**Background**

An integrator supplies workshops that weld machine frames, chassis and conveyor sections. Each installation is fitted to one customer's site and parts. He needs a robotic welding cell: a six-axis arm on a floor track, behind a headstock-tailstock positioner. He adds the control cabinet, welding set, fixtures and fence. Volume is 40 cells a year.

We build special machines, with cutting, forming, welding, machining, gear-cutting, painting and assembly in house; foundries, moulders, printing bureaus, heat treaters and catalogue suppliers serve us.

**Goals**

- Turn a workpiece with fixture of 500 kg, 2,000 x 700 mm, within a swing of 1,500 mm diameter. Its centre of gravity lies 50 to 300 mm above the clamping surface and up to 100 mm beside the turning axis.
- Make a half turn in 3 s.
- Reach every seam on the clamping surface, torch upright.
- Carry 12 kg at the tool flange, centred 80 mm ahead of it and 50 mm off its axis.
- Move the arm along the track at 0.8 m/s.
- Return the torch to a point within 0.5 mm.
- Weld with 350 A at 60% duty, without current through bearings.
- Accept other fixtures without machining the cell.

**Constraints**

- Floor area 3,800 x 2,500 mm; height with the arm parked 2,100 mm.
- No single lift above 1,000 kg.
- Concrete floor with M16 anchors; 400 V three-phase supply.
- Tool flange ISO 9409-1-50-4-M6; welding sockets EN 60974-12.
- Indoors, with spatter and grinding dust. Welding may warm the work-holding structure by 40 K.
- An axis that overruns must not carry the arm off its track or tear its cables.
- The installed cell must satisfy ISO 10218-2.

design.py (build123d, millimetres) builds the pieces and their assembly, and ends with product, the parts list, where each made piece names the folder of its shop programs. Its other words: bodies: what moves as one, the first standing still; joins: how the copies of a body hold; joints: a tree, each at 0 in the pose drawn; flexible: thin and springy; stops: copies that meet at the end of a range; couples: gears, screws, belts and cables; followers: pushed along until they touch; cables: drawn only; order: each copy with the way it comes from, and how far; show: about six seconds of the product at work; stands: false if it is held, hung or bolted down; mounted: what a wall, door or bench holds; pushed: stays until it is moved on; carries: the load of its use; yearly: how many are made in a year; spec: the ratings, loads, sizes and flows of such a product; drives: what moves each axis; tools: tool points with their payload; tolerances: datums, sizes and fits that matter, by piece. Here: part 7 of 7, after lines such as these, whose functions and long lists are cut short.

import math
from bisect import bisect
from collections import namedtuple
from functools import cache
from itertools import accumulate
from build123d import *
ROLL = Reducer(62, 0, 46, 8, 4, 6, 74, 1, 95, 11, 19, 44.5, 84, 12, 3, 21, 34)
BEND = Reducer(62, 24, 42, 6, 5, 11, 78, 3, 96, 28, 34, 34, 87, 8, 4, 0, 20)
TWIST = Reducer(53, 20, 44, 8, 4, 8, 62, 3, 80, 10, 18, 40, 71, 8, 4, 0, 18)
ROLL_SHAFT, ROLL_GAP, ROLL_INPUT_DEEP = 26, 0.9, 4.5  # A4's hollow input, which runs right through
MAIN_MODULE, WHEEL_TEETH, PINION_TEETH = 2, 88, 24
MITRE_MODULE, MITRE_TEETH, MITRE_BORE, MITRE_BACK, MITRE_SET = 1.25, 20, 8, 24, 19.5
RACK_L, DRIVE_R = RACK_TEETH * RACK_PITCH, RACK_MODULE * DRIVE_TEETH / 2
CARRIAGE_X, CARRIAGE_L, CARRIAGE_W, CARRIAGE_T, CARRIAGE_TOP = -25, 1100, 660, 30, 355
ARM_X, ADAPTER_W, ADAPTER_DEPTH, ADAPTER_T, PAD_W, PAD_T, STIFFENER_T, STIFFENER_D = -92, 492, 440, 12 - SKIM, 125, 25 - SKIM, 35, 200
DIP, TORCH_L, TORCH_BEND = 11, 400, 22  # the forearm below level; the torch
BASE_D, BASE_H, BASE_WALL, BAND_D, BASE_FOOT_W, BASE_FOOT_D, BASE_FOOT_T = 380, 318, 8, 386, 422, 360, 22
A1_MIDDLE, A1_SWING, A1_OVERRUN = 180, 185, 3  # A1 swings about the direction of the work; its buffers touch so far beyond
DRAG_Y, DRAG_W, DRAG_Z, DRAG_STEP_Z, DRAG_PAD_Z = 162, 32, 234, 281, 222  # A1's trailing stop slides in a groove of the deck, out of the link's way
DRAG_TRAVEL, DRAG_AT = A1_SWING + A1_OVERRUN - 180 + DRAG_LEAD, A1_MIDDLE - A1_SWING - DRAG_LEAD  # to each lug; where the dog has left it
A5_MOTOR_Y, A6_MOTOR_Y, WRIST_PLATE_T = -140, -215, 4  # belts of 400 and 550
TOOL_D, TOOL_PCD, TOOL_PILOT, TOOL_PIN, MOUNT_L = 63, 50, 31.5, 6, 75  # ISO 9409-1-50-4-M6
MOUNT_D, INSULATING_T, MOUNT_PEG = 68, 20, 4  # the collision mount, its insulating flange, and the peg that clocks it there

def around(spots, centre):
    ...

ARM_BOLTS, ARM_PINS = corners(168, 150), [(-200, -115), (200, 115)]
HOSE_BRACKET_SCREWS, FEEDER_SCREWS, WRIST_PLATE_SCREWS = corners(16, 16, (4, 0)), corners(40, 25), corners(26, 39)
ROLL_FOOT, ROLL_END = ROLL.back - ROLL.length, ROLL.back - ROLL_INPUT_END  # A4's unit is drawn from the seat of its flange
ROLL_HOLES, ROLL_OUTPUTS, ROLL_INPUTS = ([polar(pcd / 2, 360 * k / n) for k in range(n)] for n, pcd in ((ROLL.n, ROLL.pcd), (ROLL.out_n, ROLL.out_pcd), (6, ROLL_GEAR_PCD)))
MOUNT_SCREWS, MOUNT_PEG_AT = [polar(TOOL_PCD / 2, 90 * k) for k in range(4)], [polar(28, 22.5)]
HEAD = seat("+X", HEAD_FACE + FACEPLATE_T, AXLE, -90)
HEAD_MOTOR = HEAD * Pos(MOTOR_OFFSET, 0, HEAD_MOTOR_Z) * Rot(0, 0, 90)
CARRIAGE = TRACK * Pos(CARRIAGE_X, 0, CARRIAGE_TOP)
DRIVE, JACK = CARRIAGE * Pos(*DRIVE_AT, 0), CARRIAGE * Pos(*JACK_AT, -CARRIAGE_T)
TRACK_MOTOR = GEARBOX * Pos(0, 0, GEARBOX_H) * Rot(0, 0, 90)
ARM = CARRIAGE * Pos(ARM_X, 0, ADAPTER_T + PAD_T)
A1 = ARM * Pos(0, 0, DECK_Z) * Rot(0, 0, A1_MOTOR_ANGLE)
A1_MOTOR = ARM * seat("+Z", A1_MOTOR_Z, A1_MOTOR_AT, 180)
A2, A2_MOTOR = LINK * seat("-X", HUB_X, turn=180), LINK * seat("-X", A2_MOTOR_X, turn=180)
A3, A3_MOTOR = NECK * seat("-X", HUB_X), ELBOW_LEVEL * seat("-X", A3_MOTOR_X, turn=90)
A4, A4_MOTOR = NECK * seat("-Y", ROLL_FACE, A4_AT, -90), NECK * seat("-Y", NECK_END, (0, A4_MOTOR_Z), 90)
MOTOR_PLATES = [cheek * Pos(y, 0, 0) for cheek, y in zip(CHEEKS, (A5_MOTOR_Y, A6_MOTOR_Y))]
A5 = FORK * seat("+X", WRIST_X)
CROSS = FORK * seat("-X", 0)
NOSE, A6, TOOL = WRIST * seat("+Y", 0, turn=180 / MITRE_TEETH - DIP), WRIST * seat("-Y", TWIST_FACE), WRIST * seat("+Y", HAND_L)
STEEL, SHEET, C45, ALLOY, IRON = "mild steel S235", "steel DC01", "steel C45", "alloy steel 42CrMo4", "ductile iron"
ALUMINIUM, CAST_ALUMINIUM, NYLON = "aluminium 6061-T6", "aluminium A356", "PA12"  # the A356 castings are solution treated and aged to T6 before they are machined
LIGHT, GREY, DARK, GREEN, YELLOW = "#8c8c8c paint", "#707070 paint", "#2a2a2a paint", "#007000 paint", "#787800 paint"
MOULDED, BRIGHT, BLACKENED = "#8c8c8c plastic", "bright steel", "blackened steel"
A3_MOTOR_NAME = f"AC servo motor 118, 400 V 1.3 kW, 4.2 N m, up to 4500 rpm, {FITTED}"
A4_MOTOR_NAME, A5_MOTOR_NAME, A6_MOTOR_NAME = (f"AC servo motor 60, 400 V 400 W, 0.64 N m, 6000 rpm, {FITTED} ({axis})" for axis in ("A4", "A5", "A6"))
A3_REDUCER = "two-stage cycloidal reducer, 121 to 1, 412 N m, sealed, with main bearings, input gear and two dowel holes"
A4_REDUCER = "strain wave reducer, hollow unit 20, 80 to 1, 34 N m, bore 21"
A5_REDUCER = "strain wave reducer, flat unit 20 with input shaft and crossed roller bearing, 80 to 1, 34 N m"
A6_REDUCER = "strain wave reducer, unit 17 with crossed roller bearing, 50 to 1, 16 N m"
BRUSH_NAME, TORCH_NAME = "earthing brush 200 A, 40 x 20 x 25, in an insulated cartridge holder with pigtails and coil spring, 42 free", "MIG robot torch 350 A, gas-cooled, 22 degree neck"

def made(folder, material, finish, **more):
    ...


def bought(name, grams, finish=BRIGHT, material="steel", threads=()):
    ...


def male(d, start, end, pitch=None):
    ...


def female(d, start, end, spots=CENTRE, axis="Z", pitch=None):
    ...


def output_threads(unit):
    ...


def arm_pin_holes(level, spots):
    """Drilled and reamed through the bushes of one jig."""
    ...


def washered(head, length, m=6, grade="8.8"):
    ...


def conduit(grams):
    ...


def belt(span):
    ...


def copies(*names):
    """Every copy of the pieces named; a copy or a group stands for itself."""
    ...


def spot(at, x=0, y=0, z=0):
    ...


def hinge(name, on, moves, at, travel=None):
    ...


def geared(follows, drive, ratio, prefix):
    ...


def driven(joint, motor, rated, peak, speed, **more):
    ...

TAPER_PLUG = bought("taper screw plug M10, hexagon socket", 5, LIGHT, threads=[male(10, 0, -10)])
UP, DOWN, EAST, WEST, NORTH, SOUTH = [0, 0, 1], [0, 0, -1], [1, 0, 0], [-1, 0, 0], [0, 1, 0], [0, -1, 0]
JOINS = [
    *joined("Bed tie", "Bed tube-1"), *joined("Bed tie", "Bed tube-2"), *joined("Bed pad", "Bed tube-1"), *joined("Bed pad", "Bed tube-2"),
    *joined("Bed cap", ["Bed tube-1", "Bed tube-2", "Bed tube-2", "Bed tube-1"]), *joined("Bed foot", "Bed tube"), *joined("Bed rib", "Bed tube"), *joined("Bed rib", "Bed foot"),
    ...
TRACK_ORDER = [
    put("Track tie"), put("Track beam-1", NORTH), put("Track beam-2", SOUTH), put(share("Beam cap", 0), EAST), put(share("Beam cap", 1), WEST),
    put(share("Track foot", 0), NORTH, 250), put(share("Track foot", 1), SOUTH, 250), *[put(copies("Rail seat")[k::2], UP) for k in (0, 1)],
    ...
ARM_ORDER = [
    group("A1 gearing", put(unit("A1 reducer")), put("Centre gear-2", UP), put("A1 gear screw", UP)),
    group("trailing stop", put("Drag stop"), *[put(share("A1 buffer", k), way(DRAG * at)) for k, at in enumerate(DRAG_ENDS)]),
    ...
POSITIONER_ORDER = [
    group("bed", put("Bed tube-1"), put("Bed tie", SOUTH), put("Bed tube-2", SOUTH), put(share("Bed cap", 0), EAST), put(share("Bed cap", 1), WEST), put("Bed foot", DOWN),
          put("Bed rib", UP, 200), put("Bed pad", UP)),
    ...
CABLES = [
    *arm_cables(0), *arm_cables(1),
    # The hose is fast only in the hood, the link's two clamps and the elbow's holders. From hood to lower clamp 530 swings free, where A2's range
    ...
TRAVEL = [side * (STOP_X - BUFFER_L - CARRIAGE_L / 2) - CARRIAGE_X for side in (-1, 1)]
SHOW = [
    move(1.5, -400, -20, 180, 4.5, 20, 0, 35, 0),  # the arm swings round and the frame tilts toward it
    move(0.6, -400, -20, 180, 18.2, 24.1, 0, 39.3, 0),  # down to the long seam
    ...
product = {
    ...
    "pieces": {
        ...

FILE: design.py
        "A3 output screw": bought("socket head screw M10x35, class 12.9", 31, "black steel", threads=[male(10, -3, -35)]),
        "A3 dowel": {"bought": "ISO2338 10x30"},
        "A3 diamond pin": bought("hardened diamond locating pin, shank 10 m6 x 16, head 9.92 x 14", 15),
        "A3 reducer case": bought(A3_REDUCER, 2900, "grey steel"),
        "A3 reducer input": bought(A3_REDUCER, 350),
        "A3 case screw": {"bought": "ISO4762 M6x30"},
        "Elbow housing": made("elbow_housing", CAST_ALUMINIUM, LIGHT),
        "A3 motor": bought(A3_MOTOR_NAME, 8000, LIGHT),
        "A3 rotor": bought(A3_MOTOR_NAME, 2200),
        "A3 motor screw": {"bought": "ISO4762 M8x25"},
        "A3 grease plug": TAPER_PLUG,
        "Gauge cartridge": bought("mastering gauge cartridge M8", 35, "black steel", threads=[male(8, 0, -9)]),
        "Bracket spacer": made("bracket_spacer", STEEL, GREY),
        "Hose bracket": made("hose_bracket", STEEL, GREY),
        "Hose bracket screw": {"bought": "ISO10642 M6x25"},
        "Middle holder": made("middle_holder", NYLON, MOULDED),
        "Middle holder top": made("middle_holder_top", NYLON, MOULDED),
        "Outer holder": made("outer_holder", NYLON, MOULDED),
        "Outer holder top": made("outer_holder_top", NYLON, MOULDED),
        "Holder screw": washered("socket", 70),
        "Hose guide": made("hose_guide", STEEL, GREY),
        "Hose guide screw": {"bought": "ISO7380 M6x16"},
        "Elbow hose": conduit(420),
        "Hose branch": bought("hinged branch clip for corrugated conduit 46, with two sealed outlets", 70, MOULDED, "PA6"),
        # A4
        "A4 motor plate": made("a4_motor_plate", STEEL, LIGHT),
        "Neck dowel": {"bought": "ISO2338 5x24"},
        "A4 liner": made("a4_liner", NYLON, MOULDED),
        "Liner screw": {"bought": "ISO7380 M3x8"},
        "A4 motor": bought(A4_MOTOR_NAME, 1250, DARK),
        "A4 rotor": bought(A4_MOTOR_NAME, 350),
        "A4 motor seal": bought("rotary shaft seal 20 x 30 x 7, type A, fkm", 7, "black rubber", "rubber FKM"),
        "A4 motor screw": {"bought": "ISO4762 M4x12"},
        "A4 pinion": made("a4_pinion", ALLOY, BRIGHT),
        "A4 pinion screw": {"bought": "ISO4026 M4x6"},
        "A4 gear case": made("a4_gear_case", ALUMINIUM, LIGHT),
        "Gear case screw": {"bought": "ISO4762 M5x50"},
        "A4 plate screw": {"bought": "ISO10642 M5x16"},
        "Neck hatch": made("neck_hatch", "aluminium 5052-H32", LIGHT),
        "Neck hatch screw": {"bought": "ISO7380 M4x12"},
        "A4 seal": bought("rotary shaft seal 40 x 47 x 4, fkm", 4, "black rubber", "rubber FKM"),
        "A4 oil plug": TAPER_PLUG,
        "A4 reducer case": bought(A4_REDUCER, 938, "grey steel"),
        "A4 reducer output": bought(A4_REDUCER, 276, threads=female(ROLL.out_m, ROLL.back, ROLL.back - ROLL.deep, ROLL_OUTPUTS)),
        "A4 reducer input": bought(A4_REDUCER, 120, threads=female(3, ROLL_END, ROLL_END + ROLL_INPUT_DEEP, ROLL_INPUTS)),
        "A4 wheel": made("a4_wheel", ALLOY, BRIGHT),
        "A4 wheel screw": {"bought": "ISO4762 M3x12"},
        "A4 case screw": {"bought": "ISO4762 M3x16"},
        "A4 support": made("a4_support", ALUMINIUM, LIGHT),
        "Support screw": {"bought": "ISO4762 M5x30"},
        "Support bearing inner": bought("ball bearing 6814-2RS, 70 x 90 x 10", 50),
        "Support bearing outer": bought("ball bearing 6814-2RS, 70 x 90 x 10", 85),
        "Wire feeder": bought("four-roll wire feeder, 42 V 100 W, with gas valve", 3200, DARK, "aluminium", female(6, 0, 14, FEEDER_SCREWS)),
        "Feeder insulator": made("feeder_insulator", "phenolic laminate", "#5a3a22 plastic"),
        "Feeder bush": bought("collared insulating bush for M6, 9 x 9, collar 16 x 3", 1.2, "black plastic", "PA6-GF30"),
        "Feeder screw": washered("socket", 25),
        "Forearm": made("forearm", CAST_ALUMINIUM, LIGHT),
        "A4 output screw": washered("socket", 16, 4, "12.9"),
        "Hatch cover": made("hatch_cover", "aluminium 5052-H32", LIGHT),
        "Hatch screw": {"bought": "ISO7380 M4x12"},
        "Forearm clip": bought("rubber-lined loom clamp, DIN 3016, 15 x 12, M5", 8, "zinc steel"),
        "Forearm clip nut": {"bought": "ISO4032 M5"},
        "Forearm clip screw": {"bought": "ISO7380 M5x25"},
        "Throat plug": bought("barbed rubber blanking plug for a 58 hole in a 10 mm wall", 24, "black rubber", "rubber NBR"),
        # A5
        "Wrist motor plate": made("wrist_motor_plate", STEEL, BLACKENED),
        "Motor plate screw": {"bought": "ISO4762 M4x12"},
        "A5 motor": bought(A5_MOTOR_NAME, 1250, DARK),
        "A5 rotor": bought(A5_MOTOR_NAME, 350),
        "Wrist motor screw": {"bought": "ISO4762 M4x12"},
        "Pulley": bought("timing pulley HTD 5M, 24 teeth, 9 mm belt, bore 14, keyway", 35, "aluminium", "aluminium 6061", female(4, 17, 7, axis="Y")),
        "Pulley screw": {"bought": "ISO4026 M4x6"},
        "A5 belt": belt(-A5_MOTOR_Y),
        "A5 reducer case": bought(A5_REDUCER, 450, "grey steel"),
        "A5 reducer output": bought(A5_REDUCER, 450, threads=output_threads(BEND)),
        "A5 reducer input": bought(A5_REDUCER, 70),
        "Cheek screw": {"bought": "ISO4762 M4x16"},
        "Wrist body": made("wrist_body", CAST_ALUMINIUM, LIGHT),
        "Wrist grease plug": TAPER_PLUG,
        "A5 output screw": {"bought": "ISO4762 M5x16"},
        "Trunnion": made("trunnion", C45, BRIGHT),
        "Trunnion screw": {"bought": "ISO4762 M4x16"},
        "Cheek bearing inner": bought("ball bearing 6808-2RS, sealed and greased, 40 x 52 x 7", 12),
        "Cheek bearing outer": bought("ball bearing 6808-2RS, sealed and greased, 40 x 52 x 7", 22),
        "Cheek ring": {**bought("snap ring SW 40 for shafts, 1.5 thick", 3, "black steel", "spring steel"), "flexible": True},
        "Cheek cap": made("cheek_cap", C45, BRIGHT),
        "Cheek seal": bought("rotary shaft seal 43 x 53 x 4, fkm", 6, "black rubber", "rubber FKM"),
        "Cross seal": bought("rotary shaft seal 10 x 19 x 7, type A, fkm", 3, "black rubber", "rubber FKM"),
        "Belt cover": made("belt_cover", NYLON, MOULDED),
        "Belt cover screw": {"bought": "ISO4762 M4x25"},
        # A6 and torch
        "A6 motor": bought(A6_MOTOR_NAME, 1250, DARK),
        "A6 rotor": bought(A6_MOTOR_NAME, 350),
        "A6 belt": belt(-A6_MOTOR_Y),
        "Cross shaft": made("cross_shaft", ALLOY, BRIGHT),
        "Cross bearing inner": bought("ball bearing 6900-2RS, sealed and greased, 10 x 22 x 6", 3),
        "Cross bearing outer": bought("ball bearing 6900-2RS, sealed and greased, 10 x 22 x 6", 7),
        "Pulley spacer": made("pulley_spacer", C45, BRIGHT),
        "Cross pulley": bought("timing pulley HTD 5M, 24 teeth, 9 mm belt, bore 10", 38, "aluminium", "aluminium 6061", female(4, 17, 5, axis="Y")),
        "Cross pulley screw": {"bought": "ISO4026 M4x8"},
        "Mitre gear": bought("mitre gear, module 1.25, 20 teeth, bore 8, hardened steel", 28, threads=female(4, 10, 4, [(0, MITRE_SET)], "X")),
        "Mitre gear screw": {"bought": "ISO4026 M4x6"},
        "A6 shaft": made("a6_shaft", ALLOY, BRIGHT),
        "Nose bearing inner": {"bought": "BEARING 6201"},
        "Nose bearing outer": {"bought": "BEARING 6201"},
        "Bearing sleeve": made("bearing_sleeve", ALUMINIUM, "aluminium"),
        "A6 reducer case": bought(A6_REDUCER, 320, "grey steel"),
        "A6 reducer output": bought(A6_REDUCER, 330, threads=output_threads(TWIST)),
        "A6 reducer input": bought(A6_REDUCER, 35),
        "A6 case screw": {"bought": "ISO4762 M4x16"},
        "Tool flange": made("tool_flange", ALLOY, BLACKENED),
        "A6 output screw": {"bought": "ISO4762 M4x12"},
        "Tool dowel": {"bought": "ISO2338 6x12"},
        "Insulating flange": bought("torch insulating flange for ISO 9409-1-50-4-M6, 1 kV, with four steel thread inserts", 110, "#5a3a22 plastic", "phenolic laminate",
                                    female(6, INSULATING_T, INSULATING_T / 2, MOUNT_SCREWS)),
        "Insulating flange screw": {"bought": "ISO4762 M6x20"},
        "Collision mount": bought("torch collision mount, to suit the insulating flange", 600, DARK, "aluminium", female(24, MOUNT_L, MOUNT_L - 25, pitch=1.5)),
        "Mount screw": {"bought": "ISO4762 M6x20"},
        "Torch": bought(TORCH_NAME, 1000, "black plastic", "brass", [male(24, MOUNT_L, MOUNT_L - 22, 1.5)]),
        "Gas nozzle": bought(TORCH_NAME, 90, "copper", "copper"),
    },
    "bodies": {
        "ground": copies("Bed tube", "Track beam"),
        "table": copies("Head reducer output", "Tail bearing inner", "Tail shaft", "Tail nut", "Tail hub", "Tail faceplate", "Head faceplate", "Tail faceplate screw",
            "Head faceplate screw", "Return ring", "Ring screw", "Centre point", "Bracket back", "Bracket sole", "Gusset", "Bracket screw", "Bracket dowel",
            "Frame side", "Frame end", "Frame tie", "Frame end pad", "Frame strip", "Frame screw", "Bond lug", "Bond screw", "Tail end screw"),
        "table gear": copies("Head reducer input", "Centre gear-1", "Head gear screw"),
        "A1 gear": copies("Centre gear-2", "A1 reducer input", "A1 gear screw"),
        "table rotor": copies("Head rotor", "Head pinion", "Head pinion screw"),
        "carriage": copies("Carriage plate", "Left roller block", "Right roller block", "Roller", "Under roller", "Side roller", "Under roller screw", "Side roller screw",
            "Block cover", "Block cover screw", "Wiper", "Wiper screw", "Block screw", "Stiffener", "Stiffener screw", "Adapter plate", "Arm pad", "Chain plate",
            "Chain plate screw", "Tow post", "Tow foot", "Tow foot screw", "Chain bend", "Switch cam", "Switch cam screw",
            "Cable chain", "Chain screw", "Junction box-1", "Junction box screw-1", "Junction box screw-2", "Earth lug-1",
            "Earth lug-3", "Earth screw-1", "Earth screw-3", "Drive housing", "Drive housing screw", "Drive bearing outer", "Pedestal", "Pedestal screw",
            "Gearbox case", "Gearbox screw", "Track motor", "Track motor screw", "Base", "Arm washer", "Arm bolt", "Arm dowel", "Centre tube", "Clip post",
            "Base clip", "Base clip screw", "Panel gasket", "Connector panel", "Panel screw", "Power socket", "Power socket screw", "Mastering socket",
            "Mastering socket nut", "Gas socket", "Gas socket nut", "Data socket", "Data socket nut", "Feeder socket", "Resolver socket", "Narrow blank",
            "Welding socket-2", "Welding socket nut-2", "Block dowel", "Adapter screw", "Jack block", "Jack block screw", "Jack screw", "Jack nut", "Base floor", "Floor screw",
            "Middle blank", "Wide blank", "Blank screw", "Port tag", "Board standoff", "Resolver board", "Board screw", "A1 reducer output", "A1 output screw"),
        "drag stop": copies("Drag stop", "A1 buffer"),
        "track pinion": copies("Drive bearing inner", "Drive shaft", "Drive spacer", "Pinion key", "Coupling key", "Track pinion", "Pinion washer", "Track pinion screw",
            "Coupling", "Coupling screw", "Gearbox output"),
        "track rotor": copies("Gearbox input", "Track rotor"),
        "column": copies("A1 reducer case", "A1 case screw", "Rotating column", "A1 seal", "A1 motor", "A1 motor screw", "A1 grease plug", "Lifting lug", "Lug screw",
            "A2 reducer case", "A2 case screw", "A2 motor", "A2 motor screw", "A2 grease plug", "A2 pointer", "Pinion bearing outer", "Harness hood", "Hood grommet", "Hood screw",
            "Arm eye bolt", "A1 dog"),
        "A1 rotor": copies("A1 rotor", "A1 pinion", "A1 pinion screw", "Pinion bearing inner"),
        "link": copies("A2 reducer output", "Link", "A2 washer", "A2 output screw", "Shoulder cap", "Elbow cap", "Cap screw", "Arm buffer", "Core plug", "Link hose",
            "Lower saddle", "Lower strap", "Upper saddle", "Upper strap", "Clamp screw", "Ball half", "Ball screw", "Ball nut", "A3 reducer output", "A3 washer",
            "A3 output screw", "A2 dowel", "A2 diamond pin", "A3 dowel", "A3 diamond pin", "Buffer sleeve"),
        "A2 rotor": copies("A2 reducer input", "A2 rotor"),
        "elbow": copies("A3 reducer case", "A3 case screw", "Elbow housing", "A3 motor", "A3 motor screw", "A3 grease plug", "Gauge cartridge", "Bracket spacer",
            "Hose bracket", "Hose bracket screw", "Middle holder", "Middle holder top", "Outer holder", "Outer holder top", "Holder screw", "Hose guide",
            "Hose guide screw", "Elbow hose", "A4 motor plate", "Neck dowel", "A4 liner", "Liner screw", "A4 motor", "A4 motor screw", "A4 gear case",
            "Gear case screw", "A4 reducer case", "A4 case screw", "Wire feeder", "Feeder screw", "Hose branch", "A4 seal", "A4 oil plug", "A4 support",
            "Support screw", "Support bearing outer", "A4 motor seal", "A4 plate screw", "Neck hatch", "Neck hatch screw", "Feeder insulator", "Feeder bush"),
        "A3 rotor": copies("A3 reducer input", "A3 rotor"),
        "A4 rotor": copies("A4 rotor", "A4 pinion", "A4 pinion screw"),
        "forearm": copies("A4 reducer output", "Forearm", "A4 output screw", "Forearm clip", "Forearm clip nut", "Forearm clip screw", "Throat plug", "Wrist motor plate",
            "Motor plate screw", "A5 motor", "Wrist motor screw", "A5 belt", "A5 reducer case", "Cheek screw", "Cheek bearing outer", "Cheek cap", "Cheek seal", "Belt cover",
            "Belt cover screw", "A6 motor", "A6 belt", "Support bearing inner", "Hatch cover", "Hatch screw"),
        "A4 gear": copies("A4 reducer input", "A4 wheel", "A4 wheel screw"),
        "A5 rotor": copies("A5 rotor", "Pulley-2", "Pulley screw-2"),
        "A5 pulley": copies("Pulley-1", "Pulley screw-1", "A5 reducer input"),
        "A6 rotor": copies("Pulley-3", "Pulley screw-3", "A6 rotor"),
        "wrist": copies("A5 reducer output", "Wrist body", "A5 output screw", "Trunnion", "Trunnion screw", "Cheek bearing inner", "Cheek ring", "Cross bearing outer",
            "Nose bearing outer", "Bearing sleeve", "A6 reducer case", "A6 case screw", "Wrist grease plug", "Cross seal"),
        "cross shaft": copies("Cross shaft", "Cross bearing inner", "Pulley spacer", "Cross pulley", "Cross pulley screw", "Mitre gear-1", "Mitre gear screw-1"),
        "A6 shaft": copies("Mitre gear-2", "Mitre gear screw-2", "A6 shaft", "Nose bearing inner", "A6 reducer input"),
        "flange": copies("A6 reducer output", "Tool flange", "A6 output screw", "Tool dowel", "Insulating flange", "Insulating flange screw", "Collision mount", "Mount screw", "Torch", "Gas nozzle"),
    },
    "joins": JOINS,
    "tolerances": {
        # Drilled and reamed through both, once they are lined up and screwed down.
        "together": [["Rack", "Long rail"], ["Rack", "Short rail"], ["Carriage plate", "Left roller block"], ["Carriage plate", "Right roller block"],
                     ["Column foot", "Bed pad"], ["A4 motor plate", "A4 gear case"]],
        "Carriage plate": arm_pin_holes(-CARRIAGE_T / 2, around(ARM_PINS, (ARM_X, 0))),
        "Base": arm_pin_holes(BASE_FOOT_T / 2, ARM_PINS),
    },
    "joints": [
        {"name": "track", "type": "slide", "on": "ground", "moves": "carriage", "at": spot(CARRIAGE), "axis": EAST, "range": TRAVEL},
        hinge("A1", "carriage", "column", A1, [A1_MIDDLE - A1_SWING, A1_MIDDLE + A1_SWING]),
        hinge("A2", "column", "link", A2, [-185 + 90, 65 + 90]),
        hinge("A3", "link", "elbow", A3, [-138 - 90 - DIP, 175 - 90 - DIP]),
        hinge("A4", "elbow", "forearm", A4, [-350, 350]),  # the bare arm's; with the torch's cable on, the controller keeps A4 plus A6 within 200
        hinge("A5", "forearm", "wrist", A5, [-130 - DIP, 130 - DIP]),
        hinge("A6", "wrist", "flange", A6, [-350, 350]),
        hinge("positioner", "ground", "table", HEAD, [-180, 180]),
        hinge("A1 stop", "carriage", "drag stop", ARM * Pos(0, 0, DRAG_Z), [side * DRAG_TRAVEL - DRAG_AT for side in (-1, 1)]),
        hinge("track pinion", "carriage", "track pinion", DRIVE),
        hinge("track rotor", "carriage", "track rotor", TRACK_MOTOR),
        hinge("A1 gear", "column", "A1 gear", A1),
        hinge("A1 rotor", "column", "A1 rotor", A1_MOTOR),
        hinge("A2 rotor", "column", "A2 rotor", A2_MOTOR),
        hinge("A3 rotor", "elbow", "A3 rotor", A3_MOTOR),
        hinge("A4 gear", "elbow", "A4 gear", A4),
        hinge("A4 rotor", "elbow", "A4 rotor", A4_MOTOR),
        hinge("A5 pulley", "forearm", "A5 pulley", A5),
        hinge("A5 rotor", "forearm", "A5 rotor", MOTOR_PLATES[0]),
        hinge("A6 shaft", "wrist", "A6 shaft", NOSE),
        hinge("cross shaft", "wrist", "cross shaft", CROSS),
        hinge("A6 rotor", "forearm", "A6 rotor", MOTOR_PLATES[1]),
        hinge("table gear", "ground", "table gear", HEAD),
        hinge("table rotor", "ground", "table rotor", HEAD_MOTOR),
    ],
    "stops": [{"joint": "track", "at": at, "between": ["Carriage plate-1", pad]} for at, pad in zip(TRAVEL, ("Track buffer-3", "Track buffer-1"))]
    + [{"joint": "A1 stop", "at": side * DRAG_TRAVEL - DRAG_AT, "between": [pad, "Base-1"]} for side, pad in zip((-1, 1), copies("A1 buffer"))],
    "followers": [{"joint": "A1 stop", "between": ["Drag stop-1", "A1 dog-1"], "pushed": True}],
    "couples": [
        {"follows": "track pinion", "drive": "track", "ratio": math.degrees(1 / DRIVE_R), "between": ["Track pinion-1", "Rack-1"]},
        geared("track rotor", "track pinion", 10, "Gearbox"),
        geared("A1 gear", "A1", 35, "A1 reducer"),
        {"follows": "A1 rotor", "drive": "A1 gear", "ratio": -WHEEL_TEETH / PINION_TEETH, "between": ["A1 pinion-1", "Centre gear-2"]},
        geared("A2 rotor", "A2", 141, "A2 reducer"),
        geared("A3 rotor", "A3", -121, "A3 reducer"),
        geared("A4 gear", "A4", -80, "A4 reducer"),
        {"follows": "A4 rotor", "drive": "A4 gear", "ratio": -1, "between": ["A4 pinion-1", "A4 wheel-1"]},
        geared("A5 pulley", "A5", -80, "A5 reducer"),
        {"follows": "A5 rotor", "drive": "A5 pulley", "between": ["Pulley-2", "Pulley-1"], "belt": "A5 belt-1"},
        geared("A6 shaft", "A6", 50, "A6 reducer"),
        {"follows": "cross shaft", "drive": "A6 shaft", "ratio": -1, "between": ["Mitre gear-1", "Mitre gear-2"]},
        # The belt also carries A5's own angle, a 50th of it at the flange, which the controller takes off
        {"follows": "A6 rotor", "drive": "cross shaft", "between": ["Pulley-3", "Cross pulley-1"], "belt": "A6 belt-1"},
        geared("table gear", "positioner", -35, "Head reducer"),
        {"follows": "table rotor", "drive": "table gear", "ratio": -WHEEL_TEETH / PINION_TEETH, "between": ["Head pinion-1", "Centre gear-1"]},
    ],
    "drives": [
        driven("track", "Track", 2000, 6000, 1000), driven("A1", "A1", 1000, 2500, 200), driven("A2", "A2", 1150, 2900, 175), driven("A3", "A3", 410, 1000, 190),
        driven("A4", "A4", 34, 74, 430), driven("A5", "A5", 34, 74, 430), driven("A6", "A6", 16, 34, 630, **{"with": "A5"}), driven("positioner", "Head", 1000, 2500, 90),
    ],
    "tools": [{"on": "Tool flange-1", "at": spot(TOOL), "payload_kg": 12}],
    "carries": [{"on": copies("Frame strip"), "newtons": 4900}],  # workpiece and fixture, 500 kg
    # Supply. The cabinet (400 V three-phase behind a 32 A breaker; eight fused servo drives, safety board, 24 V supply), the welding set, the gas
    # bottle, the wire drum and the fence with its interlocked gate stand apart. Their lines end at the track's fixed junction box, at the
    # headstock's three sockets and, by the chain and the carriage's clamps, at the base's panel; the wire's conduit hangs from above to the feeder.
    # The chain takes them side by side, as chain cables for bends of 5 diameters: arm motors 3 x 14, welding 2 x 14, track motor 12, data and
    # resolvers 4 x 8, feeder 7, gas 6, together 127 of its 146. Only the track motor's two are drawn
    #   565 V link, 30 A: the drives. Peak motor current: A1, A2, track and positioner 20 A (2.5 mm2), A3 10 A (1.5), A4 to A6 3 A (0.5).
    #   24 V, 10 A: the brakes, each on its drive's brake output and on two cores of its power cable (0.8 A; wrist 0.3 A).
    #   24 V, 0.3 A: resolver board, by the data socket; it makes its own 5 V and 3.3 V. Limit and collision switches, 0.1 A, go to safe inputs.
    #   42 V, 4 A: wire feeder and gas valve, on four poles of the feeder socket; two more are the collision switch's, whose cores run in the torch cable.
    #   Welding current, 350 A at 32 V, 60% duty: the panel's welding socket, 95 mm2 (18 W a metre, 75 C in the hose), feeder, torch, frame, strap,
    #   faceplate, ring, brushes, 2 x 35 mm2, the headstock's welding socket. Brushes, sockets, feeder and torch mount are insulated, so no bearing
    #   or earth core lies in its way, even after a spatter bridge or with the wire on the feeder's case.
    #   Gas, 15 l/min at 3 bar: gas socket, hose, the feeder's valve, torch cable, nozzle.
    #   A1 to A6: six poles of the motor connector each (phases, earth, brake); resolver and thermal protector by eight cores to board inputs 1 to 6.
    #   Track: fixed box, chain, carriage box, motor. Positioner: headstock sockets to motor. Their signals come by the resolver socket to inputs 7 and 8.
    #   Earth: a core of each power cable to its motor's case, and 4 mm2 to a screw on bare metal on track bed, carriage, base and headstock.
    #   The stop buttons, on pendant and cabinet, and the gate take the torque off all drives and let the brakes fall. Two more outputs of the
    #   safety board drop the welding set's mains contactor and the 42 V: arc and wire stop, and the gas valve shuts by its spring.
    #   The track's outer switches do the same, and so do the inner ones if the carriage runs at over 850 mm/s while the cam covers them.
    #   Mastering: A1's pin hole, the pointers of A2 and A3, the other axes' zero marks and the track's switches give each motor's turn; the board
    #   keeps the resolver's angle in that turn, taken once with the gauge.
    "cables": CABLES,
    "order": TRACK_ORDER + ARM_ORDER + POSITIONER_ORDER,
    "show": SHOW,
    "stands": False,
    "mounted": copies("Bed foot", "Track foot"),
    "spec": {"grams": 1800000, "size": [3380, None, 1900], "volts": 400},  # the mass is an estimate: arm 255, carriage 250, track bed 400, positioner 900 kg
}
